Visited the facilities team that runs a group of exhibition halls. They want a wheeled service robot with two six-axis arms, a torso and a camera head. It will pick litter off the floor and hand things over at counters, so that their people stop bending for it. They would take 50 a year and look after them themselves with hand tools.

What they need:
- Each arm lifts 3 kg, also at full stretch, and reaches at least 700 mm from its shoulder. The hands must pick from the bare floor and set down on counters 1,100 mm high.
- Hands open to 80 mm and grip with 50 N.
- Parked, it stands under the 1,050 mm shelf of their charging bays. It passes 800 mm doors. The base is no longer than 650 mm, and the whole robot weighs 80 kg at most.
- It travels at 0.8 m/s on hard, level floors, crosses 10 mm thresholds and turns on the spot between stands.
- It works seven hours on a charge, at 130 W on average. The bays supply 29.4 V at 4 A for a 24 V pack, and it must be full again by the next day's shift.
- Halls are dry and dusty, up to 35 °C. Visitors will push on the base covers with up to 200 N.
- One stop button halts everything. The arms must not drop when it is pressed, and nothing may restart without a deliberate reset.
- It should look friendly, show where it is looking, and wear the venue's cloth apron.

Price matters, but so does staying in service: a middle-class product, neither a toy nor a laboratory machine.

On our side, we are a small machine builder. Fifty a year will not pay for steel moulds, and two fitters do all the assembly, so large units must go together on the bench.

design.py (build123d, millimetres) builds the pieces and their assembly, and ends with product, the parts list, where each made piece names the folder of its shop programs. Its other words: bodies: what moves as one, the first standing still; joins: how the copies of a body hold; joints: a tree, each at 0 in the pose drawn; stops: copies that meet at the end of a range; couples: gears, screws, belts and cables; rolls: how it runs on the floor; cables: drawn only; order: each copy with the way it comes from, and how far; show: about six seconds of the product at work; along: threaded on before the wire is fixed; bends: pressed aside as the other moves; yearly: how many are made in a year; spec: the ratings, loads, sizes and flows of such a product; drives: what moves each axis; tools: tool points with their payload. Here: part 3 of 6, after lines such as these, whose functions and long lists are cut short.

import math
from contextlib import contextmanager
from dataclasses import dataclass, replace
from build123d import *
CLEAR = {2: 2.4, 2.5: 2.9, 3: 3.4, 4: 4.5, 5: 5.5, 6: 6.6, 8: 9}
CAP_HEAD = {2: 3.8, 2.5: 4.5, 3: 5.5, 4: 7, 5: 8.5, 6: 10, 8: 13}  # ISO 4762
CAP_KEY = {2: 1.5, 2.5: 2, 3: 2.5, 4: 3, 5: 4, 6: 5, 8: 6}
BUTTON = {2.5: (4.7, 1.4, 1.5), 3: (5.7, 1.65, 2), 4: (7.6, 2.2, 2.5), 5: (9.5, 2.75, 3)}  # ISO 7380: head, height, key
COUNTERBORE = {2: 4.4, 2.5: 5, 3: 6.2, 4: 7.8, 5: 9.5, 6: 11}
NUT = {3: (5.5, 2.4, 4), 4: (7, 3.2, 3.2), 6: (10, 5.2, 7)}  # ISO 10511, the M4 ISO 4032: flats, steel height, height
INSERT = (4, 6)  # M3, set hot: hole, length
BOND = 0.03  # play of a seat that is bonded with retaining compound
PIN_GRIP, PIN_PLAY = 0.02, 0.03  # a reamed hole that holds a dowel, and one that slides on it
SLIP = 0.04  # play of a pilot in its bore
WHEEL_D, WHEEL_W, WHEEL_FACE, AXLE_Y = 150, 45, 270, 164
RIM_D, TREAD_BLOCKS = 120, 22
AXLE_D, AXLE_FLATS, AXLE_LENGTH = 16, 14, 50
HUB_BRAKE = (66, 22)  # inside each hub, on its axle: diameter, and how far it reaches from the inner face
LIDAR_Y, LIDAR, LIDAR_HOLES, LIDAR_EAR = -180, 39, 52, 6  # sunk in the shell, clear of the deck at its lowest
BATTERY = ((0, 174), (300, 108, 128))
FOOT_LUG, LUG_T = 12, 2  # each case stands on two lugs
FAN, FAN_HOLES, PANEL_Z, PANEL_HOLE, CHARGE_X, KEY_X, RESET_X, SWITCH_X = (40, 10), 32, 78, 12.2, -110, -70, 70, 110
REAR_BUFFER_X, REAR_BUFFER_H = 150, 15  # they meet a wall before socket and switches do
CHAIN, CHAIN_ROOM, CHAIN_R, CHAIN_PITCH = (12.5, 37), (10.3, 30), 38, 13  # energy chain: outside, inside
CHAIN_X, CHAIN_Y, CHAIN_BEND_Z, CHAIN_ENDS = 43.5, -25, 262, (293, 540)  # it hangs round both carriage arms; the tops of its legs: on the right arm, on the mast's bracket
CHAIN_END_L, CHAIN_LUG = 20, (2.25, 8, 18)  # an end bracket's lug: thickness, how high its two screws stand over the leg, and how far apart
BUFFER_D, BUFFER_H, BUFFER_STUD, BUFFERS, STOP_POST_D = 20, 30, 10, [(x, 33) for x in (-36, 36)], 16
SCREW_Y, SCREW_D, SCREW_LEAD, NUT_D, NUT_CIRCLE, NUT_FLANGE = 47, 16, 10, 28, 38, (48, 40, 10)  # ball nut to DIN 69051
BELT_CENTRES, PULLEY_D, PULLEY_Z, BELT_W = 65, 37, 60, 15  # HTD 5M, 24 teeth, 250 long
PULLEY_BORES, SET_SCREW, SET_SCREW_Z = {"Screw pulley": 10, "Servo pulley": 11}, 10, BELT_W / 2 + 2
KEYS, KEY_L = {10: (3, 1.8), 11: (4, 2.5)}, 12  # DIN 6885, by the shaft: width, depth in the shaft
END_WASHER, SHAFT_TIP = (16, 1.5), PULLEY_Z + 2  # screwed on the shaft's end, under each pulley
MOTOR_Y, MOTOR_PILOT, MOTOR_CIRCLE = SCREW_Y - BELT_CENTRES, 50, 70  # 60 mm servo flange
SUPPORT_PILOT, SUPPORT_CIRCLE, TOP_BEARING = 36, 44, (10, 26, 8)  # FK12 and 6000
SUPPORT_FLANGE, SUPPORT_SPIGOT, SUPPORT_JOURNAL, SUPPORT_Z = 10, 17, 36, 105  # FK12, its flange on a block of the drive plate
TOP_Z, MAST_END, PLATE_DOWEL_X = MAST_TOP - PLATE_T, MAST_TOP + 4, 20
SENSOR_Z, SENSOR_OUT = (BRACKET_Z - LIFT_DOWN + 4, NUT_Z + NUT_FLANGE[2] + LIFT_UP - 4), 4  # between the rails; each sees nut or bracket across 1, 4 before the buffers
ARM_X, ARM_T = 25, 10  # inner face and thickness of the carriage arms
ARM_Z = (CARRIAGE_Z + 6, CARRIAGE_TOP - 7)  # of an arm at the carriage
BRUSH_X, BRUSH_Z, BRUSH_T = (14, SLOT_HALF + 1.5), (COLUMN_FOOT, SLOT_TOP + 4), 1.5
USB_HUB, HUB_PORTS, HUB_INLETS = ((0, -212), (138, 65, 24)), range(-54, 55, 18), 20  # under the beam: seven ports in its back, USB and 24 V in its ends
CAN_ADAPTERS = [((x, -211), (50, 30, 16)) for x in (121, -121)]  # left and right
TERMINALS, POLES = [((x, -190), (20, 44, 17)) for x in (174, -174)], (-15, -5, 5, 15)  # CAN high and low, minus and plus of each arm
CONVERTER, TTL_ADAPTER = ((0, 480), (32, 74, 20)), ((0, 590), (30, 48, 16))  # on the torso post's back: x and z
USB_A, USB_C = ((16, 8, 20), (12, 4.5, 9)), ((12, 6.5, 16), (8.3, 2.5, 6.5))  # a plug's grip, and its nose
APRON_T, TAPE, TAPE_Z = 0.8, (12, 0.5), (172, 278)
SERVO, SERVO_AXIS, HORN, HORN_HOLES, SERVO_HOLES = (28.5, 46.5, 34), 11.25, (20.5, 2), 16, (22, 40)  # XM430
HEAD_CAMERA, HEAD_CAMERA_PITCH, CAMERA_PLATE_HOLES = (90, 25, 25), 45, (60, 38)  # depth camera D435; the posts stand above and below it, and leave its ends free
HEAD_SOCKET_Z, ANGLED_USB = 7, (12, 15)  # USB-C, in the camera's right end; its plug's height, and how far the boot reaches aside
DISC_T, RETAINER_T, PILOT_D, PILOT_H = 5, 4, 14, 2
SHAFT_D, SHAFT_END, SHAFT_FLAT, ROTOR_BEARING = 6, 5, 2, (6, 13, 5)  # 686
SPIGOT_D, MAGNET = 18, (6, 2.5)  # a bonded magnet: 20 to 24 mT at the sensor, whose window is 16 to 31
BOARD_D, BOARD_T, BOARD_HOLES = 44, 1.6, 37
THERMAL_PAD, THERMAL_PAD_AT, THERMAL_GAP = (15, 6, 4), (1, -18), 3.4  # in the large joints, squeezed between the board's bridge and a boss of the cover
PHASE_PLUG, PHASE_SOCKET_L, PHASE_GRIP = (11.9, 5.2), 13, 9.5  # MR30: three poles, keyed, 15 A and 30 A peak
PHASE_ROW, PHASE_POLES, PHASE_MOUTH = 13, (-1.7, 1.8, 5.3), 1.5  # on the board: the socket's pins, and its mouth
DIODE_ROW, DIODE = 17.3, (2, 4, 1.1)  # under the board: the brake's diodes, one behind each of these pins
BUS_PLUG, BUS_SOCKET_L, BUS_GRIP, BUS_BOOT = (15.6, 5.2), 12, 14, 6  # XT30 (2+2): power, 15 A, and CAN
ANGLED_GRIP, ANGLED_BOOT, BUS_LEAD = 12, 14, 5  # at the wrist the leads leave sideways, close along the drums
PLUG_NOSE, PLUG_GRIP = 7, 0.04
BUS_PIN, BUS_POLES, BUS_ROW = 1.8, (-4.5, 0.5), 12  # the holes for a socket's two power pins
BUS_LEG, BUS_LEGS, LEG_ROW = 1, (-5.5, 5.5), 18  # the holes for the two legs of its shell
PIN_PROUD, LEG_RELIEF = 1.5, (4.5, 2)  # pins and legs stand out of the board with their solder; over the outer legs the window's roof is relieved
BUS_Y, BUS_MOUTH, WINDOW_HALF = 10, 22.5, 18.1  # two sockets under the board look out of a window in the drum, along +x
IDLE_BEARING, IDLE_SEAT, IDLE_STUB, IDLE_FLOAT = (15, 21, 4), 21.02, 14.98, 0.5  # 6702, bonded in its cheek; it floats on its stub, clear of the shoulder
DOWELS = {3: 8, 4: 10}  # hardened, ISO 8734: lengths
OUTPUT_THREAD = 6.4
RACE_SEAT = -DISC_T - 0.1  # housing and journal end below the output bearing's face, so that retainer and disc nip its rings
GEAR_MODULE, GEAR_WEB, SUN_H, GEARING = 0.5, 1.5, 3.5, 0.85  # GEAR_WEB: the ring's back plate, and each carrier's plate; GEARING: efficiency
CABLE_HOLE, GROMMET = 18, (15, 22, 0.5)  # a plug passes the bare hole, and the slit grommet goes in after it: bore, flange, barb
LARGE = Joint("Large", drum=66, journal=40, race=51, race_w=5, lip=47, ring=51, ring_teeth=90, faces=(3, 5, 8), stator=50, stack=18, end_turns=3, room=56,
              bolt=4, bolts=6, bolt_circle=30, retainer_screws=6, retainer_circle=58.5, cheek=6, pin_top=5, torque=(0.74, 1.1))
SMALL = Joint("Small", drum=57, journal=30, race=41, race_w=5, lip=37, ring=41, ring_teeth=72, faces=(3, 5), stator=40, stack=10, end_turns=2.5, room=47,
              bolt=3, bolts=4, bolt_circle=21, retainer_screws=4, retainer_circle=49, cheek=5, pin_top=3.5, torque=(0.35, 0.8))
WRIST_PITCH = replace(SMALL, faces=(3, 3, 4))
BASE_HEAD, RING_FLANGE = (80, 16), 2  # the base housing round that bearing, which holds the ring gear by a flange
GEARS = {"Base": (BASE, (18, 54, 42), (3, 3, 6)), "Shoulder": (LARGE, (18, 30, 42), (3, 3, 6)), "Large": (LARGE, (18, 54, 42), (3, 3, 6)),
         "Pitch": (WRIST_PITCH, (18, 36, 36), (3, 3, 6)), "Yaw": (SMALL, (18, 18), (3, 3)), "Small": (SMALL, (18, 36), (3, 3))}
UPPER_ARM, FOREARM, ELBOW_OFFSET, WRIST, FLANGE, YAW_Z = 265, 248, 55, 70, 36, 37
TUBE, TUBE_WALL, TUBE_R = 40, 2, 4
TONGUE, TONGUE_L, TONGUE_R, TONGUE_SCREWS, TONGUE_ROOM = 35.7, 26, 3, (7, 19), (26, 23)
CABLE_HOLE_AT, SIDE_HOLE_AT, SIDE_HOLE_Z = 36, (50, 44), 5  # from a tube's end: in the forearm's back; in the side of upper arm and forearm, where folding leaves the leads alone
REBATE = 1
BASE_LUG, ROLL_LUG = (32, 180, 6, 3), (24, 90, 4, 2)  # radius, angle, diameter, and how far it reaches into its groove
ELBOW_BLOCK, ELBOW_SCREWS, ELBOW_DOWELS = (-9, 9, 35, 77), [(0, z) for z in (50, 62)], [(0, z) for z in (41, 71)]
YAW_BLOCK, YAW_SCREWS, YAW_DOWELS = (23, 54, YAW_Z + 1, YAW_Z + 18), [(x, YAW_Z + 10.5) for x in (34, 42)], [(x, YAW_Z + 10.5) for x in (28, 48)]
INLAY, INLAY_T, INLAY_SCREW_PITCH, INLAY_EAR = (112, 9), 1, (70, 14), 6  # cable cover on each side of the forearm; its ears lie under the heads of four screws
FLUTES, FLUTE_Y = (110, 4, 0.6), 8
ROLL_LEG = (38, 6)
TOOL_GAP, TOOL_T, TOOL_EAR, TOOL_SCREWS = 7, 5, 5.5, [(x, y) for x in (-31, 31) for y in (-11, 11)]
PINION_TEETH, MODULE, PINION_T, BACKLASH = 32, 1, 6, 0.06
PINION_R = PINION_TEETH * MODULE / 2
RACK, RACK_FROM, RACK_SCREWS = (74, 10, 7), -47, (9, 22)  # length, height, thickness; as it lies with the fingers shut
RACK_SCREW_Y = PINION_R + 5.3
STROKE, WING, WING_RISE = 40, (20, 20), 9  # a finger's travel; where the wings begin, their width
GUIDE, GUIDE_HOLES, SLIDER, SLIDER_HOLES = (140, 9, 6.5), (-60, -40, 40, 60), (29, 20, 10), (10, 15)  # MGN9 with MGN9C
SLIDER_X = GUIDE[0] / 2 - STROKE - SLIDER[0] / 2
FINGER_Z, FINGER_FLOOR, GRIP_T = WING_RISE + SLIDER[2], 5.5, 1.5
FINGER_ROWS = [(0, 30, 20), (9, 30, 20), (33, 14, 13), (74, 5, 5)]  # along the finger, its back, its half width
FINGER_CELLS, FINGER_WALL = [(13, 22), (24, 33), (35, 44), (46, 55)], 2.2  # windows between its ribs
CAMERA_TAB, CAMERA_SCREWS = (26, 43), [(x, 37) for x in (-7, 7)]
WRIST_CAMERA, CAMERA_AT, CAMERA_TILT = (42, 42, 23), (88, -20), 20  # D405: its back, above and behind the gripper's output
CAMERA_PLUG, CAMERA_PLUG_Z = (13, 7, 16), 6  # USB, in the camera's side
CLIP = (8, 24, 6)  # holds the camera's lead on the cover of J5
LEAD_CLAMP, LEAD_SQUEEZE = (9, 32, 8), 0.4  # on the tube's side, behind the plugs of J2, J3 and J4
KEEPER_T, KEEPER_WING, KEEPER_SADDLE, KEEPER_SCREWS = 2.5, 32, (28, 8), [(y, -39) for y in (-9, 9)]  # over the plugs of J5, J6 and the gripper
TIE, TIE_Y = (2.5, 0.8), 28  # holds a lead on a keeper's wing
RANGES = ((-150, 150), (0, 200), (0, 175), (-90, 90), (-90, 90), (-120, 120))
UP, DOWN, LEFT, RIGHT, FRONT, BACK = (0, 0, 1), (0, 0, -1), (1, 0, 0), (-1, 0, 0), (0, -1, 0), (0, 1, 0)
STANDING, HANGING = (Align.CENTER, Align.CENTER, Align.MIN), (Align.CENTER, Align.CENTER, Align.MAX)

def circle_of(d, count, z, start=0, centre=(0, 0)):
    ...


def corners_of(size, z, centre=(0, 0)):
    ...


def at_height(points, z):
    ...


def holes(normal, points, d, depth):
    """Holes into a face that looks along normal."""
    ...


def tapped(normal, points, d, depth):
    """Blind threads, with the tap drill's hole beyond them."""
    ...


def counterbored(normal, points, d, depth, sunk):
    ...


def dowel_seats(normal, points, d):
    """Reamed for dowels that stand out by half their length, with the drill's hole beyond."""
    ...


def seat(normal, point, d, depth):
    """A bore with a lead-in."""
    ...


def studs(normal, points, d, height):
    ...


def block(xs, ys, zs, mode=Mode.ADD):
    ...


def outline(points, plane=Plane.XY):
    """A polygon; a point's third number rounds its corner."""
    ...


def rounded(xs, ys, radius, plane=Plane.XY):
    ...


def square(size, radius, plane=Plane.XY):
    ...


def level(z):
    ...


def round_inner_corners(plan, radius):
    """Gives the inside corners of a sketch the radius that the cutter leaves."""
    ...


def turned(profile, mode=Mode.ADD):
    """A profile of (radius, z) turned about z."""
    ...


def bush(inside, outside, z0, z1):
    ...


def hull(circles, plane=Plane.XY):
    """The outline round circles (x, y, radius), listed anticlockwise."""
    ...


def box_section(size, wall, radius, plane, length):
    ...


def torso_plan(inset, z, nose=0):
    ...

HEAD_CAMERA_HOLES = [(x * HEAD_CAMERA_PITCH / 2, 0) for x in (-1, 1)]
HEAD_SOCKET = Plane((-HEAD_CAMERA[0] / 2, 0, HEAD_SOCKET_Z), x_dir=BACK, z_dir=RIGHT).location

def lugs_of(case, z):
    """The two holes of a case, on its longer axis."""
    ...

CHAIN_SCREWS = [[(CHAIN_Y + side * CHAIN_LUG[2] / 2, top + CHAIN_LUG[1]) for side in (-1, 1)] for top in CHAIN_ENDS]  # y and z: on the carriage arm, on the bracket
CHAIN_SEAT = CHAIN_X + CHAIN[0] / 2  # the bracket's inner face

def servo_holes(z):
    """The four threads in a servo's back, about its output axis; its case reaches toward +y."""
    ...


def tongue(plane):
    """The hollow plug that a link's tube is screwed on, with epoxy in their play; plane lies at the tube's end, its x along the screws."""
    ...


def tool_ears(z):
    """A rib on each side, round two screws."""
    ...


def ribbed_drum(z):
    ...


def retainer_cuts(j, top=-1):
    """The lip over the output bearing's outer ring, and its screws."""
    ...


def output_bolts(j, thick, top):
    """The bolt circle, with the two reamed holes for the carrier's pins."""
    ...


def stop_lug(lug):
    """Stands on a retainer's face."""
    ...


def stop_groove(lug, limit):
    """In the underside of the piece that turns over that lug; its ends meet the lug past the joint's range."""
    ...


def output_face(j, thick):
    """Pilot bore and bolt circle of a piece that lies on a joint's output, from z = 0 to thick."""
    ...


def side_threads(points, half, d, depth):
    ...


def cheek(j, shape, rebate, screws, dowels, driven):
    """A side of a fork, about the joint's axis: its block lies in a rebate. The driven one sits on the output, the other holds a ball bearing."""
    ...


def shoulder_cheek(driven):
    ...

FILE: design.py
def elbow_cheek(driven):
    return cheek(LARGE, [(0, 0, 32), (*ELBOW_DOWELS[-1], 11)], (ELBOW_BLOCK[2], 100), ELBOW_SCREWS, ELBOW_DOWELS, driven)


def wrist_cheek(driven):
    return cheek(WRIST_PITCH, [(0, 0, 23), (*YAW_DOWELS[1], 6.5), (*YAW_DOWELS[0], 7.5)], (YAW_BLOCK[2], 80), YAW_SCREWS, YAW_DOWELS, driven)


def make_shoulder_drive_cheek():
    return shoulder_cheek(True)


def make_shoulder_idle_cheek():
    return shoulder_cheek(False)


def make_elbow_drive_cheek():
    return elbow_cheek(True)


def make_elbow_idle_cheek():
    return elbow_cheek(False)


def make_wrist_drive_cheek():
    return wrist_cheek(True)


def make_wrist_idle_cheek():
    return wrist_cheek(False)


UPPER_TUBE, FORE_TUBE = (LARGE.collar, UPPER_ARM - LARGE.collar), (ELBOW_BLOCK[1], FOREARM - SMALL.collar)


def tube_screws(ends, far):
    """The two sides of a tube that each end's screws go in by, with their points; far is the side at the far end."""
    rows = [([ends[0] + x for x in TONGUE_SCREWS], Vector(BACK)), ([ends[1] - x for x in TONGUE_SCREWS], Vector(far))]
    return [(out * side, [Vector(x, 0, 0) + out * side * TUBE / 2 for x in xs]) for xs, out in rows for side in (-1, 1)]


UPPER_HOLES = [(BACK, (x, TUBE / 2, SIDE_HOLE_Z)) for x in (UPPER_TUBE[0] + SIDE_HOLE_AT[0], UPPER_TUBE[1] - SIDE_HOLE_AT[0])]
FORE_HOLES = [(UP, (FORE_TUBE[0] + CABLE_HOLE_AT, 0, TUBE / 2)), (BACK, (FORE_TUBE[1] - SIDE_HOLE_AT[1], TUBE / 2, SIDE_HOLE_Z))]
UPPER_CLAMPS = [(x, TUBE / 2, 0) for x in (UPPER_TUBE[0] + TONGUE_SCREWS[1], UPPER_TUBE[1] - TONGUE_SCREWS[1])]
FORE_CLAMP = (FORE_TUBE[1] - TONGUE_SCREWS[1], TUBE / 2, 0)


def link_tube(ends, far, cable_holes):
    """Square tube with a cable hole near each end."""
    box_section((TUBE, TUBE), TUBE_WALL, TUBE_R, Plane.YZ.offset(ends[0]), ends[1] - ends[0])
    for out, points in tube_screws(ends, far):
        holes(out, points, CLEAR[4], TUBE_WALL)
    for out, middle in cable_holes:
        holes(out, [middle], CABLE_HOLE, TUBE_WALL)


def make_upper_arm():
    with BuildPart() as tube:
        link_tube(UPPER_TUBE, BACK, UPPER_HOLES)
    return tube.part


INLAY_X, INLAY_Z = sum(FORE_TUBE) / 2 - 8, -5
INLAY_SCREWS = [((0, side, 0), [(x, side * (TUBE / 2 + INLAY_T), z) for x, z, _ in corners_of(INLAY_SCREW_PITCH, 0, (INLAY_X, INLAY_Z))]) for side in (-1, 1)]


def make_forearm():
    """Two flutes along its back, and a slot in each side to thread the leads through."""
    with BuildPart() as tube:
        link_tube(FORE_TUBE, UP, FORE_HOLES)
        holes(BACK, [FORE_CLAMP], CLEAR[4], TUBE_WALL)
        with BuildSketch(level(TUBE / 2)):
            with Locations(*((sum(FORE_TUBE) / 2, y) for y in (-FLUTE_Y, FLUTE_Y))):
                SlotOverall(*FLUTES[:2])
        extrude(amount=-FLUTES[2], mode=Mode.SUBTRACT)
        with BuildSketch(Plane.XZ):
            with Locations((INLAY_X, INLAY_Z)):
                SlotOverall(INLAY[0] - 4, INLAY[1] - 4)
        extrude(amount=TUBE, both=True, mode=Mode.SUBTRACT)
        for out, points in INLAY_SCREWS:
            holes(out, points, 3, INLAY_T + TUBE_WALL)
    return tube.part


def make_forearm_inlay():
    with BuildPart() as inlay:
        with BuildSketch():
            SlotOverall(*INLAY)
            with GridLocations(INLAY_SCREW_PITCH[0], 0, 2, 1):
                SlotCenterToCenter(INLAY_SCREW_PITCH[1], INLAY_EAR, rotation=90)
        extrude(amount=INLAY_T)
        holes(UP, corners_of(INLAY_SCREW_PITCH, INLAY_T), CLEAR[3], INLAY_T)
    return inlay.part


CLAMP_GAP = BUS_LEAD - LEAD_SQUEEZE
CLAMP_PAD_T = -LARGE.board + BUS_PLUG[1] / 2 - (LARGE.fork + TUBE + CLAMP_GAP) / 2


def make_lead_clamp():
    """One screw draws it on both leads of a joint, whose grooves are shallower than they are thick"""
    with BuildPart() as clamp:
        extrude(square(LEAD_CLAMP[:2], 3), LEAD_CLAMP[2])
        fillet(clamp.edges().group_by(Axis.Z)[-1], 0.5)
        with BuildSketch(Plane.YZ):
            with Locations((-BUS_Y, 0), (BUS_Y, 0)):
                SlotOverall(2 * CLAMP_GAP, BUS_LEAD, rotation=90)
        extrude(amount=LEAD_CLAMP[0], both=True, mode=Mode.SUBTRACT)
        holes(UP, [(0, 0, LEAD_CLAMP[2])], CLEAR[4], LEAD_CLAMP[2])
    return clamp.part


def make_clamp_pad():
    """Lifts the clamp to the plugs of a large joint"""
    with BuildPart() as pad:
        extrude(square(LEAD_CLAMP[:2], 3), CLAMP_PAD_T)
        holes(UP, [(0, 0, CLAMP_PAD_T)], CLEAR[4], CLAMP_PAD_T)
    return pad.part


KEEPER_X, KEEPER_Z = BUS_MOUTH + ANGLED_GRIP, SMALL.board - BUS_PLUG[1] / 2  # the backs of the plugs, and their middle
KEEPER_SEAT = KEEPER_X + 0.5


def make_plug_keeper():
    """A saddle on the drum, a channel that shuts both plugs in, and a wing for each lead's tie; drawn about its joint"""
    (wide, high), back, top, half = KEEPER_SADDLE, KEEPER_X + KEEPER_T, KEEPER_SCREWS[0][1] + KEEPER_SADDLE[1] / 2, BUS_PLUG[1] / 2 + 0.2
    wing = [(KEEPER_X, KEEPER_WING), (back + 1, KEEPER_WING, 0.8), (back + 1, TIE_Y + 2), (back, TIE_Y + 1.5)]
    with BuildPart() as keeper:
        block((BUS_MOUTH, back), (-wide / 2, wide / 2), (top - high, top))
        extrude(rounded((SMALL.drum / 2 + 0.5, back), (-WINDOW_HALF - 1, WINDOW_HALF + 1), 2, level(SMALL.back)), top - high - SMALL.back)
        extrude(outline(wing + [(x, -y, *r) for x, y, *r in reversed(wing)], level(KEEPER_Z - BUS_LEAD / 2)), BUS_LEAD, dir=UP)
        block((0, KEEPER_X), (-KEEPER_WING, KEEPER_WING), (KEEPER_Z - half, KEEPER_Z + half), Mode.SUBTRACT)
        holes(UP, [(0, 0, top)], SMALL.drum, high)
        counterbored(LEFT, [(back, y, z) for y, z in KEEPER_SCREWS], 3, back - BUS_MOUTH, back - KEEPER_SEAT)
    return keeper.part


def make_elbow_block():
    """Joins the elbow's cheeks and sets the forearm off from the joint."""
    x0, x1, z0, z1 = ELBOW_BLOCK
    half = LARGE.fork / 2 + REBATE
    with BuildPart() as made:
        block((x0, x1), (-half, half), (z0, z1))
        tongue(Plane((x1, 0, ELBOW_OFFSET), x_dir=BACK, z_dir=LEFT))
        extrude(square(TONGUE_ROOM[::-1], 5, Plane((x1, 0, ELBOW_OFFSET), x_dir=BACK, z_dir=LEFT)), x0 - x1 + 3, mode=Mode.SUBTRACT)
        side_threads(ELBOW_SCREWS, half, 4, 8)
        dowel_seats(FRONT, [(x, -half, z) for x, z in ELBOW_DOWELS], 4)
    return made.part


def from_yaw(points):
    return [(x - WRIST, YAW_Z - z) for x, z in points]


def make_yaw_mount():
    """The retainer of J5, with a block behind the drum for the wrist's cheeks; drawn about J5, the block toward -x."""
    x0, x1, z0, z1 = YAW_BLOCK
    half = WRIST_PITCH.fork / 2 + REBATE
    corners = [(x - WRIST, y * (half - 3), 3) for x, y in ((x1 - 3, 1), (x0 + 3, 1), (x0 + 3, -1), (x1 - 3, -1))]
    with BuildPart() as mount:
        extrude(rounded((x0 - WRIST, x1 - WRIST), (-half, half), 3, level(-1)), z0 - z1)
        holes(UP, [(0, 0, -DISC_T)], SMALL.drum + 0.4, 30)
        extrude(hull([(0, 0, SMALL.drum / 2), *corners], level(-1)), -RETAINER_T, dir=UP)
        retainer_cuts(SMALL)
        side_threads(from_yaw(YAW_SCREWS), half, 3, 7.5)
        dowel_seats(BACK, [(x, half, z) for x, z in from_yaw(YAW_DOWELS)], 3)
    return mount.part


def make_roll_bracket():
    """An angle: one leg lies on the output of J5, the other is the retainer of J6; drawn about J6, its top toward +y."""
    wide, thick = ROLL_LEG
    with BuildPart() as bracket:
        with BuildSketch(level(-1)) as plan:
            Circle(SMALL.drum / 2)
            Rectangle(wide, YAW_Z, align=(Align.CENTER, Align.MIN))
            round_inner_corners(plan, 6.5)
        extrude(amount=-RETAINER_T)
        leg = Plane((0, YAW_Z, -FLANGE), x_dir=LEFT, z_dir=FRONT)
        with BuildSketch(leg):
            Circle(wide / 2)
            Rectangle(wide, FLANGE - 1, align=(Align.CENTER, Align.MIN))
        extrude(amount=thick)
        retainer_cuts(SMALL)
        stop_lug(ROLL_LUG)
        seat(BACK, leg.origin, PILOT_D, PILOT_H + 0.5)
        holes(BACK, [leg.from_local_coords(p) for p in SMALL.output_holes(0)], CLEAR[3], thick)
        holes(BACK, [leg.from_local_coords(p) for p in SMALL.output_pins(0, 90)], SMALL.bolt + PIN_PLAY, thick)
    return bracket.part


def make_tool_plate():
    """On the output of J6; its two ears hold the gripper's housing above the screws' heads."""
    high = TOOL_GAP + SMALL.rear - SMALL.back
    with BuildPart() as plate:
        extrude(tool_ears(0), high)
        holes(UP, [(0, 0, high)], SMALL.drum + 0.6, high - TOOL_T)
        extrude(ribbed_drum(0), TOOL_T)
        stop_groove(ROLL_LUG, RANGES[5][1])
        output_face(SMALL, TOOL_T)
        holes(DOWN, at_height(TOOL_SCREWS, 0), CLEAR[3], high)
        holes(DOWN, at_height(TOOL_SCREWS, 0), COUNTERBORE[3], 3.5)
    return plate.part


def make_gripper_plate():
    """The gripper motor's retainer, with two wings for the guide, a stop at each end, and a tab for the camera."""
    start, wide = WING
    end = GUIDE[0] / 2
    with BuildPart() as plate:
        with BuildSketch(level(-1)) as plan:
            Circle(SMALL.drum / 2)
            RectangleRounded(2 * end + 8, wide, 3)
            with Locations((0, CAMERA_TAB[1] / 2)):
                RectangleRounded(CAMERA_TAB[0], CAMERA_TAB[1], 4)
            round_inner_corners(plan, 4.5)
        extrude(amount=-RETAINER_T)
        for side in (-1, 1):
            extrude(rounded(sorted((side * start, side * (end + 4))), (-wide / 2, wide / 2), 3, level(-1)), WING_RISE + 1)
            block((side * end, side * (end + 4)), (3 - wide / 2, wide / 2 - 3), (WING_RISE, WING_RISE + 7))
        retainer_cuts(SMALL)
        tapped(UP, [(x, 0, WING_RISE) for x in GUIDE_HOLES], 3, 8)
        holes(UP, at_height(CAMERA_SCREWS, -1), CLEAR[3], RETAINER_T)
    return plate.part


def make_pinion():
    """Module 1, 20 degrees; a tooth stands on +x."""
    base = PINION_R * math.cos(math.radians(20))
    involute = lambda r: math.tan(a := math.acos(min(base / r, 1))) - a
    half = lambda r: (math.pi / 2 * MODULE - BACKLASH) / (2 * PINION_R) + involute(PINION_R) - involute(r)
    radii = [PINION_R + MODULE * k for k in (-0.9, -0.5, 0, 0.5, 1)]
    polar = lambda r, a: (r * math.cos(a), r * math.sin(a))
    root = PINION_R - 1.25 * MODULE
    with BuildPart() as pinion:
        with BuildSketch():
            with BuildLine():
                for k in range(PINION_TEETH):
                    mid, step = math.tau * k / PINION_TEETH, math.tau / PINION_TEETH
                    rise, fall = ([polar(r, mid + way * half(r)) for r in radii] for way in (-1, 1))
                    foot = half(radii[0])
                    Line(polar(root, mid - foot), rise[0])
                    Spline(rise)
                    Line(rise[-1], fall[-1])
                    Spline(fall)
                    Polyline(fall[0], polar(root, mid + foot), polar(root, mid + step - foot))
            make_face()
        extrude(amount=PINION_T)
        seat(DOWN, (0, 0, 0), PILOT_D, PINION_T)
        output_bolts(SMALL, PINION_T, PINION_T)
    return pinion.part


RACK_GAPS = [k * math.pi * MODULE for k in range(-15, 9)]

def make_rack():
    """Drawn as it lies on the pinion with the fingers shut; a gap stands at x = 0."""
    length, high, thick = RACK
    flank = lambda depth: (math.pi / 2 * MODULE + BACKLASH) / 2 - depth * math.tan(math.radians(20))
    tips, root = PINION_R - MODULE, PINION_R + 1.25 * MODULE
    with BuildPart() as rack:
        block((RACK_FROM, RACK_FROM + length), (tips, tips + high), (0, thick))
        for x in RACK_GAPS:
            extrude(outline([(x - flank(-MODULE), tips), (x + flank(-MODULE), tips), (x + flank(1.25 * MODULE), root), (x - flank(1.25 * MODULE), root)]), thick, mode=Mode.SUBTRACT)
        holes(UP, [(x, RACK_SCREW_Y, thick) for x in RACK_SCREWS], 3, thick)
    return rack.part


def finger_screws(z):
    return corners_of(SLIDER_HOLES, z, (SLIDER_X, 0))


def finger_back(z):
    (z0, x0, _), (z1, x1, _) = next(rows for rows in zip(FINGER_ROWS, FINGER_ROWS[1:]) if z <= rows[1][0])
    return x0 + (x1 - x0) * (z - z0) / (z1 - z0)


def make_finger():
    """A tapered, ribbed jaw on its slider, with a tab that reaches back to its rack; drawn shut."""
    sections = [rounded((GRIP_T, back), (-half, half), 1.2, level(FINGER_Z + z)) for z, back, half in FINGER_ROWS]
    tab = (RACK_SCREWS[0] - 5, RACK_SCREWS[1] + 5), (PINION_R - 0.5, RACK_SCREW_Y + 5)
    with BuildPart() as finger:
        loft(sections, ruled=True)
        for low, high in FINGER_CELLS:
            cell = [(GRIP_T + FINGER_WALL, low), (finger_back(low) - FINGER_WALL, low), (finger_back(high) - FINGER_WALL, high), (GRIP_T + FINGER_WALL, high)]
            extrude(outline([(x, FINGER_Z + z, 0.8) for x, z in cell], Plane.XZ), FINGER_ROWS[0][2], both=True, mode=Mode.SUBTRACT)
        extrude(rounded(*tab, 2, level(RACK[2])), FINGER_Z + 4 - RACK[2])
        counterbored(UP, finger_screws(FINGER_Z + 80), 3, 80, 80 - FINGER_FLOOR)
        for side in (-1, 1):  # the ways to the front screws open outward
            block((SLIDER_X - (SLIDER_HOLES[0] + COUNTERBORE[3]) / 2 - 0.1, SLIDER_X), sorted((side * ((SLIDER_HOLES[1] - COUNTERBORE[3]) / 2 - 0.1), side * FINGER_ROWS[0][2])),
                  (FINGER_Z + FINGER_CELLS[2][0], FINGER_Z + FINGER_ROWS[-1][0]), Mode.SUBTRACT)
        counterbored(UP, [(x, RACK_SCREW_Y, FINGER_Z + 20) for x in RACK_SCREWS], 3, FINGER_Z + 20 - RACK[2], FINGER_Z + 10 - RACK[2])
    return finger.part


PAD_PLACE = Plane((0, 0, FINGER_Z + FINGER_ROWS[-1][0]), x_dir=BACK, z_dir=LEFT).location


def make_finger_pad():
    """It runs down to the finger's root, where a heavy load is gripped; drawn from the fingertip back along -y."""
    edge = [(half - 1.2, z - FINGER_ROWS[-1][0], 1) for z, _, half in FINGER_ROWS[1:]]
    with BuildPart() as pad:
        extrude(outline(edge + [(-x, y, r) for x, y, r in reversed(edge)]), GRIP_T)
    return pad.part


CAMERA_PLACE = Pos(0, *CAMERA_AT) * Rot(CAMERA_TILT, 0, 0)  # z looks along the camera
WRIST_CAMERA_HOLES = [(x, 0) for x in (-10, 10)]  # D405
CAMERA_SOCKET = Plane((-WRIST_CAMERA[0] / 2, 0, CAMERA_PLUG_Z), x_dir=BACK, z_dir=RIGHT).location
TIE_EYE = (52, -25)


def make_camera_mount():
    """A stem from the gripper plate's tab to a tray behind the camera, with a notch for its plug and an eye for the lead's tie."""
    on_tray = lambda y, z: tuple((CAMERA_PLACE * Pos(0, y, z)).position)[1:]
    low, half = SMALL.drum / 2 + 1.5, WRIST_CAMERA[1] / 2
    stem = [(low, -DISC_T), (CAMERA_TAB[1] + 1, -DISC_T), on_tray(-half - 0.5, 10), on_tray(-half - 0.5, -4), (low, -DISC_T - 20)]
    with BuildPart() as mount:
        extrude(outline(stem, Plane.YZ), CAMERA_TAB[0] / 2, both=True)
        extrude(square((WRIST_CAMERA[0] + 5, WRIST_CAMERA[1] + 5), 8, Plane(CAMERA_PLACE).offset(-4)), 14)
        extrude(square((WRIST_CAMERA[0] + 0.8, WRIST_CAMERA[1] + 0.8), 6, Plane(CAMERA_PLACE)), 30, mode=Mode.SUBTRACT)
        extrude(rounded((-WRIST_CAMERA[0], 0), (-CAMERA_PLUG[0] / 2 - 1.5, CAMERA_PLUG[0] / 2 + 1.5), 0, Plane(CAMERA_PLACE)), 30, mode=Mode.SUBTRACT)
        holes(RIGHT, [(-CAMERA_TAB[0] / 2, *TIE_EYE)], 4, CAMERA_TAB[0])
        holes(Plane(CAMERA_PLACE).z_dir, [(CAMERA_PLACE * Pos(p)).position for p in WRIST_CAMERA_HOLES], CLEAR[3], 4)
        holes(UP, at_height(CAMERA_SCREWS, -DISC_T), INSERT[0], INSERT[1] + 2)
    return mount.part


# ================================================================ bought parts, to their catalogue sizes
def hex_socket(key, top, depth):
    with BuildSketch(level(top), mode=Mode.PRIVATE) as socket:
        RegularPolygon(key / 2, 6, major_radius=False)
    return extrude(socket.sketch, -depth, mode=Mode.PRIVATE)


def screw(d, length, head, key, deep):
    """A shank under a head, whose profile runs outward from the shank and back to the top."""
    top = head[-1][1] if head else 0
    socket = hex_socket(key, top, deep)
    with BuildPart() as made:
        turned([(0, -length), (0.38 * d, -length), (d / 2, 0.12 * d - length), (d / 2, 0), *head, (0, top)])
        add(socket, mode=Mode.SUBTRACT)
    return made.part


def make_cap_screw(d, length):
    r = CAP_HEAD[d] / 2
    return screw(d, length, [(r, 0), (r, 0.9 * d), (0.9 * r, d)], CAP_KEY[d], 0.55 * d)


def make_button_screw(d, length):
    head, high, key = BUTTON[d]
    return screw(d, length, [(head / 2, 0), (head / 2, 0.15 * high), (0.43 * head, 0.55 * high), (0.62 * key, high)], key, 0.6 * high)


def make_nut(d):
    flats, steel, high = NUT[d]
    with BuildPart() as nut:
        with BuildSketch():
            RegularPolygon(flats / 2, 6, major_radius=False)
        extrude(amount=steel)
        Cylinder(0.45 * flats, high, align=STANDING)
        holes(UP, [(0, 0, high)], d, high)
    return nut.part


def make_ring(inside, outside, z0, z1):
    with BuildPart() as ring:
        bush(inside, outside, z0, z1)
    return ring.part


def make_dowel(d):
    """About its middle."""
    with BuildPart() as pin:
        Cylinder(d / 2, DOWELS[d])
        chamfer(pin.edges().filter_by(GeomType.CIRCLE), 0.2)
    return pin.part


def make_grommet(wall, thick):
    """Slit on one side; its flange lies on z = 0, and its barb snaps out behind the wall."""
    (bore, flange, barb), shank = GROMMET, CABLE_HOLE / 2
    with BuildPart() as made:
        turned([(bore / 2, -wall - 1), (shank - 0.2, -wall - 1), (shank + barb, -wall), (shank, -wall), (shank, 0), (flange / 2, 0), (flange / 2, thick), (bore / 2, thick)])
        block((-0.1, 0.1), (0, flange), (-wall - 1, thick), Mode.SUBTRACT)
    return made.part


def make_set_screw():
    return screw(4, SET_SCREW, [], 2, 2.5)


def make_standoff(d, flats, length):
    """Hexagonal, with a 6 mm stud below z = 0 and a thread in its top."""
    with BuildPart() as standoff:
        with BuildSketch():
            RegularPolygon(flats / 2, 6, major_radius=False)
        extrude(amount=length)
        Cylinder(d / 2, 6, align=HANGING)
        holes(UP, [(0, 0, length)], d, min(length - 1, 9))
    return standoff.part


def d_bore(z0, z1):
    """The seat on an end of the rotor shaft, with its flat."""
    with BuildPart(mode=Mode.PRIVATE) as bore:
        studs(UP, [(0, 0, z0)], SHAFT_END, z1 - z0)
        block((SHAFT_FLAT + BOND, 5), (-5, 5), (z0, z1), Mode.SUBTRACT)
    return bore.part


def make_stator(j):
    """Twelve teeth round a ring, and the end turns of their windings."""
    proud = j.end_turns - 0.5
    with BuildPart() as stator:
        bush(SPIGOT_D + 0.06, j.stator, j.spigot_end, j.stack_top)
        with BuildSketch(level(j.spigot_end)):
            with PolarLocations(j.stator / 2, 12):
                Rectangle(j.stator - SPIGOT_D - 8, 1.5)
        extrude(amount=j.stack, mode=Mode.SUBTRACT)
        bush(SPIGOT_D + 6, j.stator - 4, j.spigot_end - proud, j.stack_top + proud)
    return stator.part


def make_rotor(j):
    """A steel bowl lined with magnets; its hub bears on the rear bearing, and the sensor's magnet is sunk in its back."""
    inside, outside, bore = j.stator / 2 + 0.3, j.room / 2 - 0.5, d_bore(j.rotor_back, j.spigot_end + 1)
    hub = [(6, j.shaft_end), (6, j.spigot_end - 0.5), (3.9, j.spigot_end - 0.5), (3.9, j.spigot_end + 1), (0, j.spigot_end + 1)]
    with BuildPart() as rotor:
        turned([(0, j.rotor_back), (outside, j.rotor_back), (outside, j.stack_top), (inside, j.stack_top), (inside, j.shaft_end), *hub])
        add(bore, mode=Mode.SUBTRACT)
        holes(DOWN, [(0, 0, j.rotor_back)], MAGNET[0] + 0.1, j.shaft_end - j.rotor_back)
    return rotor.part


def make_sensor_magnet():
    with BuildPart() as magnet:
        Cylinder(MAGNET[0] / 2, MAGNET[1], align=STANDING)
    return magnet.part


def make_thermal_pad():
    """Flat as it is bought; drawn as it lies about the joint's axis, dented by the brake's diodes."""
    with BuildPart() as pad:
        extrude(Pos(THERMAL_PAD_AT) * square(THERMAL_PAD, 0.5), THERMAL_PAD[2])
        with Locations(*[(pole, -DIODE_ROW, THERMAL_PAD[2]) for pole in PHASE_POLES]):
            Box(*DIODE, align=HANGING, mode=Mode.SUBTRACT)
    return pad.part


def make_ring_gear(gears):
    """Its back plate holds the rotor's front bearing, and has six pins in one piece with it; its teeth are drawn as their pitch circle"""
    j = GEARS[gears][0]
    inside, back, top = j.ring_teeth * GEAR_MODULE / 2, j.gear_floor + GEAR_WEB, j.gear_top
    with BuildPart() as ring:
        turned([(5.5, j.gear_floor), ((j.ring - SLIP) / 2, j.gear_floor), ((j.ring - SLIP) / 2, top), (inside, top), (inside, back), (5.5, back)])
        if j.race > j.ring:
            bush(2 * inside, j.race - 0.5, top - RING_FLANGE, top)
        holes(UP, [(0, 0, top)], j.lip, 0.5)  # only the bearing's outer ring lies on it
        studs(DOWN, j.ring_pins(j.gear_floor), j.bolt, 2.8)
    return ring.part


def make_carrier(gears):
    """Pilot, two pins and journal, on all the stages' planets, plates and later suns, which are drawn as one and at their pitch circles"""
    j, suns, planets = GEARS[gears]
    pilot, plate, z = (PILOT_D - SLIP) / 2, j.journal / 2 + 2, j.gear_floor + GEAR_WEB + 0.5
    with BuildPart() as carrier:
        turned([(0, PILOT_H), (pilot - 0.3, PILOT_H), (pilot, PILOT_H - 0.3), (pilot, RACE_SEAT), (j.journal / 2, RACE_SEAT), (j.journal / 2, j.gear_top), (0, j.gear_top)])
        for stage, (sun, count, face) in enumerate(zip(suns, planets, j.faces)):
            studs(UP, circle_of((j.ring_teeth + sun) / 2 * GEAR_MODULE, count, z), (j.ring_teeth - sun) / 2 * GEAR_MODULE - 0.4, face)
            studs(UP, [(0, 0, z + face)], 2 * plate, GEAR_WEB)
            if stage:
                studs(UP, [(0, 0, z)], sun * GEAR_MODULE, face)
            else:
                holes(DOWN, [(0, 0, z + face)], sun * GEAR_MODULE, 0.4)
            z += face + GEAR_WEB
        holes(UP, j.output_holes(RACE_SEAT), j.bolt, OUTPUT_THREAD)
        studs(UP, j.output_pins(RACE_SEAT), j.bolt, j.pin_top - RACE_SEAT)
    return carrier.part


def make_sun(gears):
    j, suns, _ = GEARS[gears]
    z = j.gear_floor + GEAR_WEB
    bore = d_bore(z, z + SUN_H)
    with BuildPart() as sun:
        studs(UP, [(0, 0, z)], suns[0] * GEAR_MODULE, SUN_H)
        add(bore, mode=Mode.SUBTRACT)
    return sun.part


def plug_nose(size, tight=0.0):
    """What a socket takes of its plug, below z = 0."""
    return extrude(square((size[0] - 2 + tight, size[1] - 1.4 + tight), 1), -PLUG_NOSE, mode=Mode.PRIVATE)


def board_socket(size, length, pins):
    """Its mouth is at z = 0, and its pins, each (x, z, hole), go up through the board on its +y side."""
    nose = plug_nose(size)
    with BuildPart() as socket:
        extrude(square(size, 0.5), -length)
        add(nose, mode=Mode.SUBTRACT)
        for x, z, hole in pins:
            studs(BACK, [(x, size[1] / 2, z)], hole - 0.2, BOARD_T + PIN_PROUD)
    return socket.part


def make_bus_socket():
    """Its key and its two signal pins are not drawn"""
    return board_socket(BUS_PLUG, BUS_SOCKET_L, [*((-x, BUS_ROW - BUS_MOUTH, BUS_PIN) for x in BUS_POLES), *((x, LEG_ROW - BUS_MOUTH, BUS_LEG) for x in BUS_LEGS)])


def make_phase_socket():
    """Its key is not drawn"""
    return board_socket(PHASE_PLUG, PHASE_SOCKET_L, [(y - PHASE_POLES[1], PHASE_MOUTH - PHASE_ROW, BUS_PIN) for y in PHASE_POLES])


def make_plug(size, grip, boot):
    """Moulded on its lead."""
    nose = plug_nose(size, PLUG_GRIP)
    with BuildPart() as plug:
        extrude(square(size[:2], 1.5), grip)
        add(nose)
        if boot:
            extrude(square((size[0] / 2, size[1]), 2, level(grip)), boot)
    return plug.part


def make_angled_plug(side):
    """Its boot lies along its back, and points to this side."""
    body = make_plug(BUS_PLUG, ANGLED_GRIP, 0)
    with BuildPart() as plug:
        add(body)
        studs((side, 0, 0), [(0, 0, ANGLED_GRIP - BUS_LEAD / 2 - 0.1)], BUS_LEAD, ANGLED_BOOT)
    return plug.part


def make_cable_tie():
    """Drawn tight round a keeper's wing and the lead under it; about the lead, with the wing on +x."""
    (wide, thick), r = TIE, BUS_LEAD / 2
    loop = lambda more: outline([(-r - more, -r - more, r + more - 0.1), (r + KEEPER_T + more, -r - more, more), (r + KEEPER_T + more, r + more, more), (-r - more, r + more, r + more - 0.1)], Plane.XZ)
    with BuildPart() as tie:
        extrude(loop(thick), wide / 2, both=True)
        block((0.5, r + KEEPER_T - 0.5), (-2, 2), (r, r + 3.5))
        extrude(loop(0), wide, both=True, mode=Mode.SUBTRACT)
    return tie.part


def usb_nose(usb, tight=0.0):
    """To the USB standard, below z = 0."""
    wide, high, long = usb[1]
    return extrude(square((wide + tight, high + tight), 1.2 if usb is USB_C else 0.4), -long, mode=Mode.PRIVATE)


def make_usb_plug(usb):
    (wide, high, long), nose = usb[0], usb_nose(usb, PLUG_GRIP)
    with BuildPart() as plug:
        extrude(square((wide, high), 1.5), long)
        add(nose)
    return plug.part


def make_angled_usb_plug():
    """Its lead leaves toward -x."""
    (wide, high, _), (out, boot), nose = USB_C[0], ANGLED_USB, usb_nose(USB_C, PLUG_GRIP)
    with BuildPart() as plug:
        extrude(square((wide, high), 1.5), out)
        studs(RIGHT, [(0, 0, out / 2)], 5, boot)
        add(nose)
    return plug.part


def make_clip():
    wide, long, high = CLIP
    with BuildPart() as clip:
        extrude(square((long, wide), 3), high)
        fillet(clip.edges().group_by(Axis.Z)[-1], 1.5)
        holes(BACK, [(0, wide / 2, high / 2)], 3, wide)
    return clip.part


def make_hub_stator():
    """The hub motor's axle with its two flats, and the stator on it; z points out of the robot from the wheel's inner face."""
    r, (brake, deep) = AXLE_D / 2, HUB_BRAKE
    with BuildPart() as stator:
        turned([(3.5, -AXLE_LENGTH), (r, -AXLE_LENGTH), (r, deep), (brake / 2 + 1, deep), (brake / 2 + 1, 6), (50, 6), (50, WHEEL_W - 9), (r, WHEEL_W - 9), (r, WHEEL_W - 4), (0, WHEEL_W - 4), (0, 20), (3.5, 20)])
        for side in (-1, 1):
            block((-10, 10), (side * AXLE_FLATS / 2, side * 10), (-AXLE_LENGTH, -3), Mode.SUBTRACT)
    return stator.part


def make_hub_rotor():
    """Rim and side covers; the outer one has a round boss and six screws."""
    r, w, axle = RIM_D / 2, WHEEL_W, AXLE_D / 2 + 0.05
    with BuildPart() as rotor:
        turned([(axle, 0), (r, 0), (r, w - 2), (r - 3, w - 1), (24, w), (22, w - 1), (20, w), (0, w), (0, w - 3.5), (axle, w - 3.5), (axle, w - 8.5), (50.5, w - 8.5), (50.5, 5.5), (axle, 5.5)])
        holes(UP, circle_of(26, 6, w), 5, 1.5)
    return rotor.part


def make_tyre():
    with BuildPart() as tyre:
        turned([(RIM_D / 2, 0), (WHEEL_D / 2, 0, 7), (WHEEL_D / 2, WHEEL_W - 1, 7), (RIM_D / 2, WHEEL_W - 1)])
        for z, start in ((WHEEL_W, 0), (18, 180 / TREAD_BLOCKS)):
            with BuildSketch(level(z)):
                with PolarLocations(WHEEL_D / 2, TREAD_BLOCKS, start + 90 / TREAD_BLOCKS):
                    Rectangle(10, 6)
            extrude(amount=-18, mode=Mode.SUBTRACT)
    return tyre.part


def make_case(case, fins=0):
    """An electric unit on two lugs, about the middle of its foot."""
    w, d, h = case[1]
    ends = lugs_of(((0, 0), case[1]), LUG_T)
    with BuildPart() as unit:
        extrude(square((w, d), 4), h)
        extrude(square((max(2 * abs(ends[0][0]) + FOOT_LUG, 20), max(2 * abs(ends[0][1]) + FOOT_LUG, 20)), 3), LUG_T)
        holes(UP, ends, CLEAR[4], LUG_T)
        for k in range(fins):
            block((w * (k + 0.75) / (fins + 1) - w / 2, w * (k + 1.25) / (fins + 1) - w / 2), (-d, d), (h - 8, h), Mode.SUBTRACT)
    return unit.part


def mouth_of(case, normal, along=0):
    """On a side of a case, at half its height; z looks out."""
    (w, d, h), (i, k, _) = case[1], normal
    return Plane((i * w / 2 + along * abs(k), k * d / 2 + along * abs(i), h / 2), x_dir=(abs(k), abs(i), 0), z_dir=normal).location


HUB_SOCKETS = [*((USB_A, mouth_of(USB_HUB, FRONT, x)) for x in HUB_PORTS), (USB_C, mouth_of(USB_HUB, RIGHT, -HUB_INLETS))]
CAN_SOCKETS, TTL_SOCKETS = [(USB_C, mouth_of(CAN_ADAPTERS[0], FRONT))], [(USB_C, mouth_of(TTL_ADAPTER, LEFT))]


def make_wired_case(case, usb_sockets, terminals):
    """With its USB sockets, and the mouths of its spring terminals."""
    body, noses = make_case(case), [mouth * usb_nose(usb) for usb, mouth in usb_sockets]
    with BuildPart() as unit:
        add(body)
        for nose in noses:
            add(nose, mode=Mode.SUBTRACT)
        with Locations(*(mouth_of(case, *terminal) for terminal in terminals)):
            Box(4.5, 4.5, 6, align=HANGING, mode=Mode.SUBTRACT)
    return unit.part


def make_usb_hub():
    return make_wired_case(USB_HUB, HUB_SOCKETS, [(LEFT, -HUB_INLETS)])


def make_can_adapter():
    return make_wired_case(CAN_ADAPTERS[0], CAN_SOCKETS, [(BACK, 0)])


def make_ttl_adapter():
    return make_wired_case(TTL_ADAPTER, TTL_SOCKETS, [(BACK, 0), (FRONT, -4), (FRONT, 4)])


def make_terminal_block():
    return make_wired_case(TERMINALS[0], [], [(side, y) for side in (LEFT, RIGHT) for y in POLES])


def make_battery():
    with BuildPart() as pack:
        extrude(square(BATTERY[1][:2], 6), BATTERY[1][2])
        fillet(pack.edges().group_by(Axis.Z)[-1], 4)
    return pack.part


def make_fan():
    with BuildPart() as fan:
        extrude(square((FAN[0], FAN[0]), 3), FAN[1])
        turned([(9, 0), (19, 0), (19, FAN[1]), (9, FAN[1])], Mode.SUBTRACT)
        with PolarLocations(14, 7):
            Box(11, 1.5, FAN[1], align=STANDING)
        holes(DOWN, corners_of((FAN_HOLES, FAN_HOLES), 0), CLEAR[3], FAN[1])
    return fan.part


def make_panel_part(profile):
    """A round part that sits in a panel's hole, its front toward +z."""
    with BuildPart() as part:
        turned([(0, profile[0][1]), *profile, (0, profile[-1][1])])
    return part.part


def make_key_switch():
    body = make_panel_part(KEY_SWITCH)
    with BuildPart() as switch:
        add(body)
        block((-0.6, 0.6), (-3, 3), (-6, KEY_SWITCH[-1][1]), Mode.SUBTRACT)
    return switch.part


def make_apron_tape():
    """Tied round the torso, under the cloth."""
    with BuildPart() as tape:
        extrude(torso_plan(-TAPE[1], 0), TAPE[0])
        extrude(torso_plan(0, 0), TAPE[0], mode=Mode.SUBTRACT)
    return tape.part


def make_lidar():
    with BuildPart() as lidar:
        extrude(square((LIDAR, LIDAR), 8), 20)
        extrude(square((LIDAR_HOLES + 8, 10), 3), LIDAR_EAR)
        studs(UP, [(0, 0, 20)], 35, 10)
        holes(DOWN, [(x * LIDAR_HOLES / 2, 0, 0) for x in (-1, 1)], 3, LIDAR_EAR)
    return lidar.part


def rail_section(w, h, waist):
    half = [(w / 2, 0), (w / 2, 0.45 * h), (w / 2 - waist, 0.55 * h), (w / 2 - waist, 0.7 * h), (w / 2, 0.8 * h), (w / 2, h)]
    return half + [(-x, z) for x, z in reversed(half)]


def make_rail(length, w, h, places, d, sunk):
    """A ball guide's rail along x, on z = 0."""
    with BuildPart() as rail:
        extrude(outline(rail_section(w, h, w / 10), Plane.YZ), length / 2, both=True)
        holes(UP, [(x, 0, h) for x in places], CLEAR[d], h)
        holes(UP, [(x, 0, h) for x in places], CAP_HEAD[d] + 0.5, sunk)
    return rail.part


def make_guide_block(size, rail, clear, pattern, d, depth):
    """The block that runs on such a rail: length, width, height over the rail's foot."""
    length, w, h = size
    way = [(x + math.copysign(0.05, x), z + 0.05 * (z > 0.9 * rail[1])) for x, z in rail_section(*rail, rail[0] / 10)]
    with BuildPart() as made:
        block((-length / 2, length / 2), (-w / 2, w / 2), (clear, h))
        extrude(outline(way, Plane.YZ), length, both=True, mode=Mode.SUBTRACT)
        holes(UP, corners_of(pattern, h), d, depth)
    return made.part


SUPPORT_TOP = SUPPORT_Z + SUPPORT_FLANGE


def make_brush_strip():
    """Closes the column's slot beside the strip; its bristles are drawn as a sheet, parted where the carriage arm stands"""
    with BuildPart() as brush:
        block(BRUSH_X, (-BRUSH_T / 2, BRUSH_T / 2), BRUSH_Z)
        block((ARM_X - 1, BRUSH_X[1]), (-BRUSH_T, BRUSH_T), (ARM_Z[0] - 2, ARM_Z[1] + 2), Mode.SUBTRACT)
    return brush.part


def key_shape(d, z):
    """The key of a shaft of this diameter whose end is at z; it stands on +x."""
    wide, sunk = KEYS[d]
    with BuildPart(mode=Mode.PRIVATE) as key:
        with BuildSketch(Plane.YZ.offset(d / 2 - sunk)):
            with Locations((0, z + 2 + KEY_L / 2)):
                SlotOverall(KEY_L, wide, rotation=90)
        extrude(amount=wide)
    return key.part


def make_key(d):
    return key_shape(d, 0)


def make_ball_screw():
    """With machined ends: 10 with keyway and thread for the pulley, 12 for the fixed bearing, 10 for the floating one."""
    step, keyway = SUPPORT_TOP - SUPPORT_JOURNAL, key_shape(10, SHAFT_TIP)
    with BuildPart() as made:
        turned([(0, SHAFT_TIP), (5, SHAFT_TIP), (5, step), (6, step), (6, SUPPORT_TOP), (SCREW_D / 2, SUPPORT_TOP), (SCREW_D / 2, TOP_Z - 1), (6.5, TOP_Z - 1), (6.5, TOP_Z + 0.5), (5 - BOND / 2, TOP_Z + 0.5), (5 - BOND / 2, TOP_Z + 10), (0, TOP_Z + 10)])
        add(keyway, mode=Mode.SUBTRACT)
        holes(DOWN, [(0, 0, SHAFT_TIP)], 4, 11)
    return made.part


def make_ball_nut():
    d, flats, thick = NUT_FLANGE
    with BuildPart() as nut:
        Cylinder(d / 2, thick, align=STANDING)
        block((-d, d), (-flats / 2, flats / 2), (0, thick), Mode.INTERSECT)
        Cylinder((NUT_D - SLIP) / 2, 47, align=HANGING)
        holes(UP, [(0, 0, thick)], SCREW_D + 0.1, 57)
        holes(UP, circle_of(NUT_CIRCLE, 4, thick, 45), CLEAR[5], thick)
    return nut.part


def make_support_housing():
    """FK12, on its flange at z = 0."""
    with BuildPart() as housing:
        extrude(square((44, 44), 6), SUPPORT_FLANGE)
        Cylinder((SUPPORT_PILOT - SLIP) / 2, SUPPORT_SPIGOT, align=HANGING)
        holes(UP, [(0, 0, SUPPORT_FLANGE)], 19, SUPPORT_FLANGE + SUPPORT_SPIGOT)
        holes(UP, [(0, 0, 6)], 24.1, 19)
        holes(UP, circle_of(SUPPORT_CIRCLE, 4, SUPPORT_FLANGE, 45), CLEAR[4], SUPPORT_FLANGE)
    return housing.part


def make_support_rings():
    """The inner rings of the paired angular bearings, with their collars and, below the spigot, the lock nut."""
    nut = -SUPPORT_SPIGOT - 8
    with BuildPart() as rings:
        turned([(6, nut), (9.4, nut), (9.4, -12.95), (12, -12.95), (12, 5.95), (9.4, 5.95), (9.4, SUPPORT_FLANGE), (6, SUPPORT_FLANGE)])
    return rings.part


def chain_section(size, x, z):
    return square(size, 1, Plane((x, CHAIN_Y, z)))


LAST_LINK = (CHAIN_ROOM[0] + 1, CHAIN_ROOM[1] + 3)


def chain_lug(x, top, screws):
    """On the +x side of an end bracket, from its face x inward."""
    thick, high, _ = CHAIN_LUG
    block((x - thick, x), (CHAIN_Y - CHAIN_ROOM[1] / 2 - 2, CHAIN_Y + CHAIN_ROOM[1] / 2 + 2), (top - 6, top + high + 5))
    holes(LEFT, [(x, y, z) for y, z in screws], CLEAR[3], thick)


def make_chain():
    """From its fixed end down round the bend; its links are drawn as one, so the bend does not roll"""
    top, bend = CHAIN_ENDS[1], Axis((0, 0, CHAIN_BEND_Z), BACK)
    with BuildPart() as chain:
        chain_lug(CHAIN_SEAT, top, CHAIN_SCREWS[1])
        for size, last, mode in ((CHAIN, LAST_LINK, Mode.ADD), (CHAIN_ROOM, CHAIN_ROOM, Mode.SUBTRACT)):
            extrude(chain_section(size, CHAIN_X, CHAIN_BEND_Z), top - CHAIN_BEND_Z, mode=mode)
            revolve(chain_section(size, CHAIN_X, CHAIN_BEND_Z), bend, 180, mode=mode)
            extrude(chain_section(last, -CHAIN_X, CHAIN_BEND_Z), CHAIN_END_L, mode=mode)
        for z in range(CHAIN_BEND_Z + CHAIN_PITCH, top - CHAIN_END_L, CHAIN_PITCH):
            block((CHAIN_X - CHAIN[0], CHAIN_X + CHAIN[0]), (CHAIN_Y - CHAIN_ROOM[1] / 2 + 1, CHAIN_Y + CHAIN_ROOM[1] / 2 - 1), (z - CHAIN_PITCH / 2, z), Mode.SUBTRACT)
    return chain.part


def make_chain_end():
    """The bracket on the right carriage arm."""
    top = CHAIN_ENDS[0]
    with BuildPart() as end:
        extrude(chain_section((CHAIN[0] + 0.6, CHAIN[1]), -CHAIN_X, top), -CHAIN_END_L)
        chain_lug(-ARM_X - ARM_T, top, CHAIN_SCREWS[0])
        extrude(chain_section([size + 0.3 for size in LAST_LINK], -CHAIN_X, top), -CHAIN_END_L, mode=Mode.SUBTRACT)
    return end.part


def make_servo_case():
    """200 W with brake and encoder, 60 flange; its shaft, 11 x 30, points to -z."""
    with BuildPart() as case:
        extrude(square((60, 60), 5), 108)
        holes(UP, circle_of(MOTOR_CIRCLE + 6, 4, 108, 45), 15, 101)
        Cylinder((MOTOR_PILOT - SLIP) / 2, 3, align=HANGING)
        holes(DOWN, [(0, 0, -3)], 12.1, 20)
        holes(UP, [(0, 0, 90)], 30.2, 76)
        holes(UP, circle_of(MOTOR_CIRCLE, 4, 7, 45), CLEAR[4], 7)
    return case.part


def make_servo_rotor():
    keyway = key_shape(11, -30)
    with BuildPart() as rotor:
        turned([(0, -30), (5.5, -30), (5.5, -3), (6, -3), (6, 14.1), (15, 14.1), (15, 89.9), (0, 89.9)])
        add(keyway, mode=Mode.SUBTRACT)
        holes(DOWN, [(0, 0, -30)], 4, 11)
    return rotor.part


def make_pulley(bore):
    """Flanged and keyed, with a set screw on the key and a recess for the end washer; drawn at the root of the belt's teeth."""
    r, (wide, sunk) = PULLEY_D / 2, KEYS[bore]
    with BuildPart() as pulley:
        turned([(0, 0), (r + 3, 0), (r + 3, 1.5), (r, 1.5), (r, BELT_W + 2.5), (r + 3, BELT_W + 2.5), (r + 3, BELT_W + 4), (0, BELT_W + 4)])
        holes(DOWN, [(0, 0, 0)], bore + 0.02, BELT_W + 4)
        holes(DOWN, [(0, 0, 0)], END_WASHER[0] + 1, SHAFT_TIP - PULLEY_Z)
        block((0, bore / 2 - sunk + wide + 0.2), (-wide / 2, wide / 2), (0, BELT_W + 4), Mode.SUBTRACT)
        holes(LEFT, [(r, 0, SET_SCREW_Z)], 4, r)
    return pulley.part


def make_belt():
    with BuildPart() as belt:
        with BuildSketch():
            SlotCenterToCenter(BELT_CENTRES, PULLEY_D + 4, rotation=90)
            SlotCenterToCenter(BELT_CENTRES, PULLEY_D, rotation=90, mode=Mode.SUBTRACT)
        extrude(amount=BELT_W)
    return belt.part


def make_bus_servo_case():
    """On its back at z = 0, about its output axis."""
    w, length, h = SERVO
    with BuildPart() as case:
        extrude(rounded((-w / 2, w / 2), (-SERVO_AXIS, length - SERVO_AXIS), 2), h)
        turned([(0, h - 8), (6.05, h - 8), (6.05, h - 3), (4.05, h - 3), (4.05, h - 1.1), (HORN[0] / 2 + 0.2, h - 1.1), (HORN[0] / 2 + 0.2, h), (0, h)], Mode.SUBTRACT)
        holes(DOWN, servo_holes(0), 2.5, 5)
    return case.part


def make_bus_servo_horn():
    h = SERVO[2]
    with BuildPart() as horn:
        turned([(0, h - 7.95), (6, h - 7.95), (6, h - 3.05), (4, h - 3.05), (4, h - 1), (HORN[0] / 2, h - 1), (HORN[0] / 2, h + HORN[1]), (0, h + HORN[1])])
        holes(UP, circle_of(HORN_HOLES, 2, h + HORN[1]), 2, HORN[1] + 1)
    return horn.part


def make_camera(size, radius, lenses, threads):
    """On its back at z = 0."""
    with BuildPart() as camera:
        extrude(square(size[:2], radius), size[2])
        holes(UP, [(x, 0, size[2]) for x in lenses], 9, 0.6)
        holes(DOWN, at_height(threads, 0), 3, 4.5)
    return camera.part


def make_head_camera():
    body, nose = make_camera(HEAD_CAMERA, 8, (-32, -18, 10, 32), HEAD_CAMERA_HOLES), usb_nose(USB_C)
    with BuildPart() as camera:
        add(body)
        add(HEAD_SOCKET * nose, mode=Mode.SUBTRACT)
    return camera.part


def make_wrist_camera():
    body, nose = make_camera(WRIST_CAMERA, 6, (-9, 9), WRIST_CAMERA_HOLES), plug_nose(CAMERA_PLUG)
    with BuildPart() as camera:
        add(body)
        add(CAMERA_SOCKET * nose, mode=Mode.SUBTRACT)
    return camera.part


def make_speaker():
    with BuildPart() as speaker:
        extrude(square((14, 72), 4), 2)
        turned([(0, 0), (25, 0), (25, 16), (22, 16), (8, 10), (0, 11)])
        holes(UP, [(0, y, 2) for y in (-31, 31)], CLEAR[3], 2)
    return speaker.part


def make_inner_race(j):
    return make_ring(j.journal, (j.journal + j.race) / 2 - 0.5, j.gear_top, -DISC_T)


def make_outer_race(j):
    return make_ring((j.journal + j.race) / 2 - 0.4, j.race, j.gear_top, -DISC_T)


def make_idle_ring(bore, clear):
    """A ring of the 6702, from its seat to the raceway; the balls are drawn as a ridge on the inner one"""
    (inside, outside, width), r = IDLE_BEARING, bore / 2
    land, track = (3 * inside + outside) / 8 + clear, (inside + 2 * outside) / 6 + clear
    with BuildPart() as ring:
        turned([(r, 0), (land, 0), (land, clear - 1), (track, clear - 1), (track, 1 - width - clear), (land, 1 - width - clear), (land, -width), (r, -width)])
    return ring.part


def make_thin_nut(d, flats, high):
    with BuildPart() as nut:
        with BuildSketch():
            RegularPolygon(flats / 2, 6, major_radius=False)
            Circle(d / 2, mode=Mode.SUBTRACT)
        extrude(amount=high)
    return nut.part


SOCKET = [(5, -16), (5, -12), (6, -12), (6, 0), (7.5, 0), (7.5, 2), (5.5, 2), (5.5, 7)]
MAIN_SWITCH = [(5, -16), (5, -12), (6, -12), (6, 0), (7.5, 0), (7.5, 2), (4.5, 2), (4.5, 4)]
KEY_SWITCH = [(5.5, -18), (5.5, -12), (6, -12), (6, 0), (7.5, 0), (7.5, 2), (6, 3)]
STOP_BUTTON = [(7.5, -32), (7.5, -12), (8, -12), (8, 0), (13, 0), (13, 7), (8, 8), (8, 11), (17, 12), (17, 16), (12, 19)]
BUFFER = [(3, -BUFFER_STUD), (3, 0), (BUFFER_D / 2, 0), (BUFFER_D / 2, BUFFER_H)]
REAR_BUFFER = [*BUFFER[:-1], (BUFFER_D / 2, REAR_BUFFER_H)]
LIMIT_SWITCH = [(4, -15), (4, SENSOR_OUT)]


# ================================================================ what goes where, and in which order
places, bodies, joins, joints, couples, drives, cables, screw_kinds = {}, {"base": []}, [], [], [], [], [], {}
steps, stops, sockets, phase_leads = [[]], [], {}, []
ORIGIN = Location()


def point(frame, local=(0, 0, 0)):
    return [round(v, 4) for v in (frame * Pos(local)).position]


def way(frame, local=UP):
    return [round(v, 6) for v in (frame * Pos(local)).position - frame.position]


def copy_of(piece, body, place):
    places.setdefault(piece, []).append(place)
    bodies.setdefault(body, []).append(name := f"{piece}-{len(places[piece])}")
    return name


def step(names, come=None, travel=100, **how):
    steps[-1].append({"put": list(names), **({"from": list(come), "travel": travel} if come else {}), **how})


def put(piece, body, place=ORIGIN, come=None, travel=100, **how):
    """One copy, and the way that it comes in."""
    step([name := copy_of(piece, body, place)], come, travel, **how)
    return name

def put_each(piece, body, frames, travel=40):
    """Copies that each come in along their own z."""
    names = [copy_of(piece, body, frame) for frame in frames]
    for come in dict.fromkeys(tuple(way(frame)) for frame in frames):
        step([name for name, frame in zip(names, frames) if tuple(way(frame)) == come], come, travel)
    return names
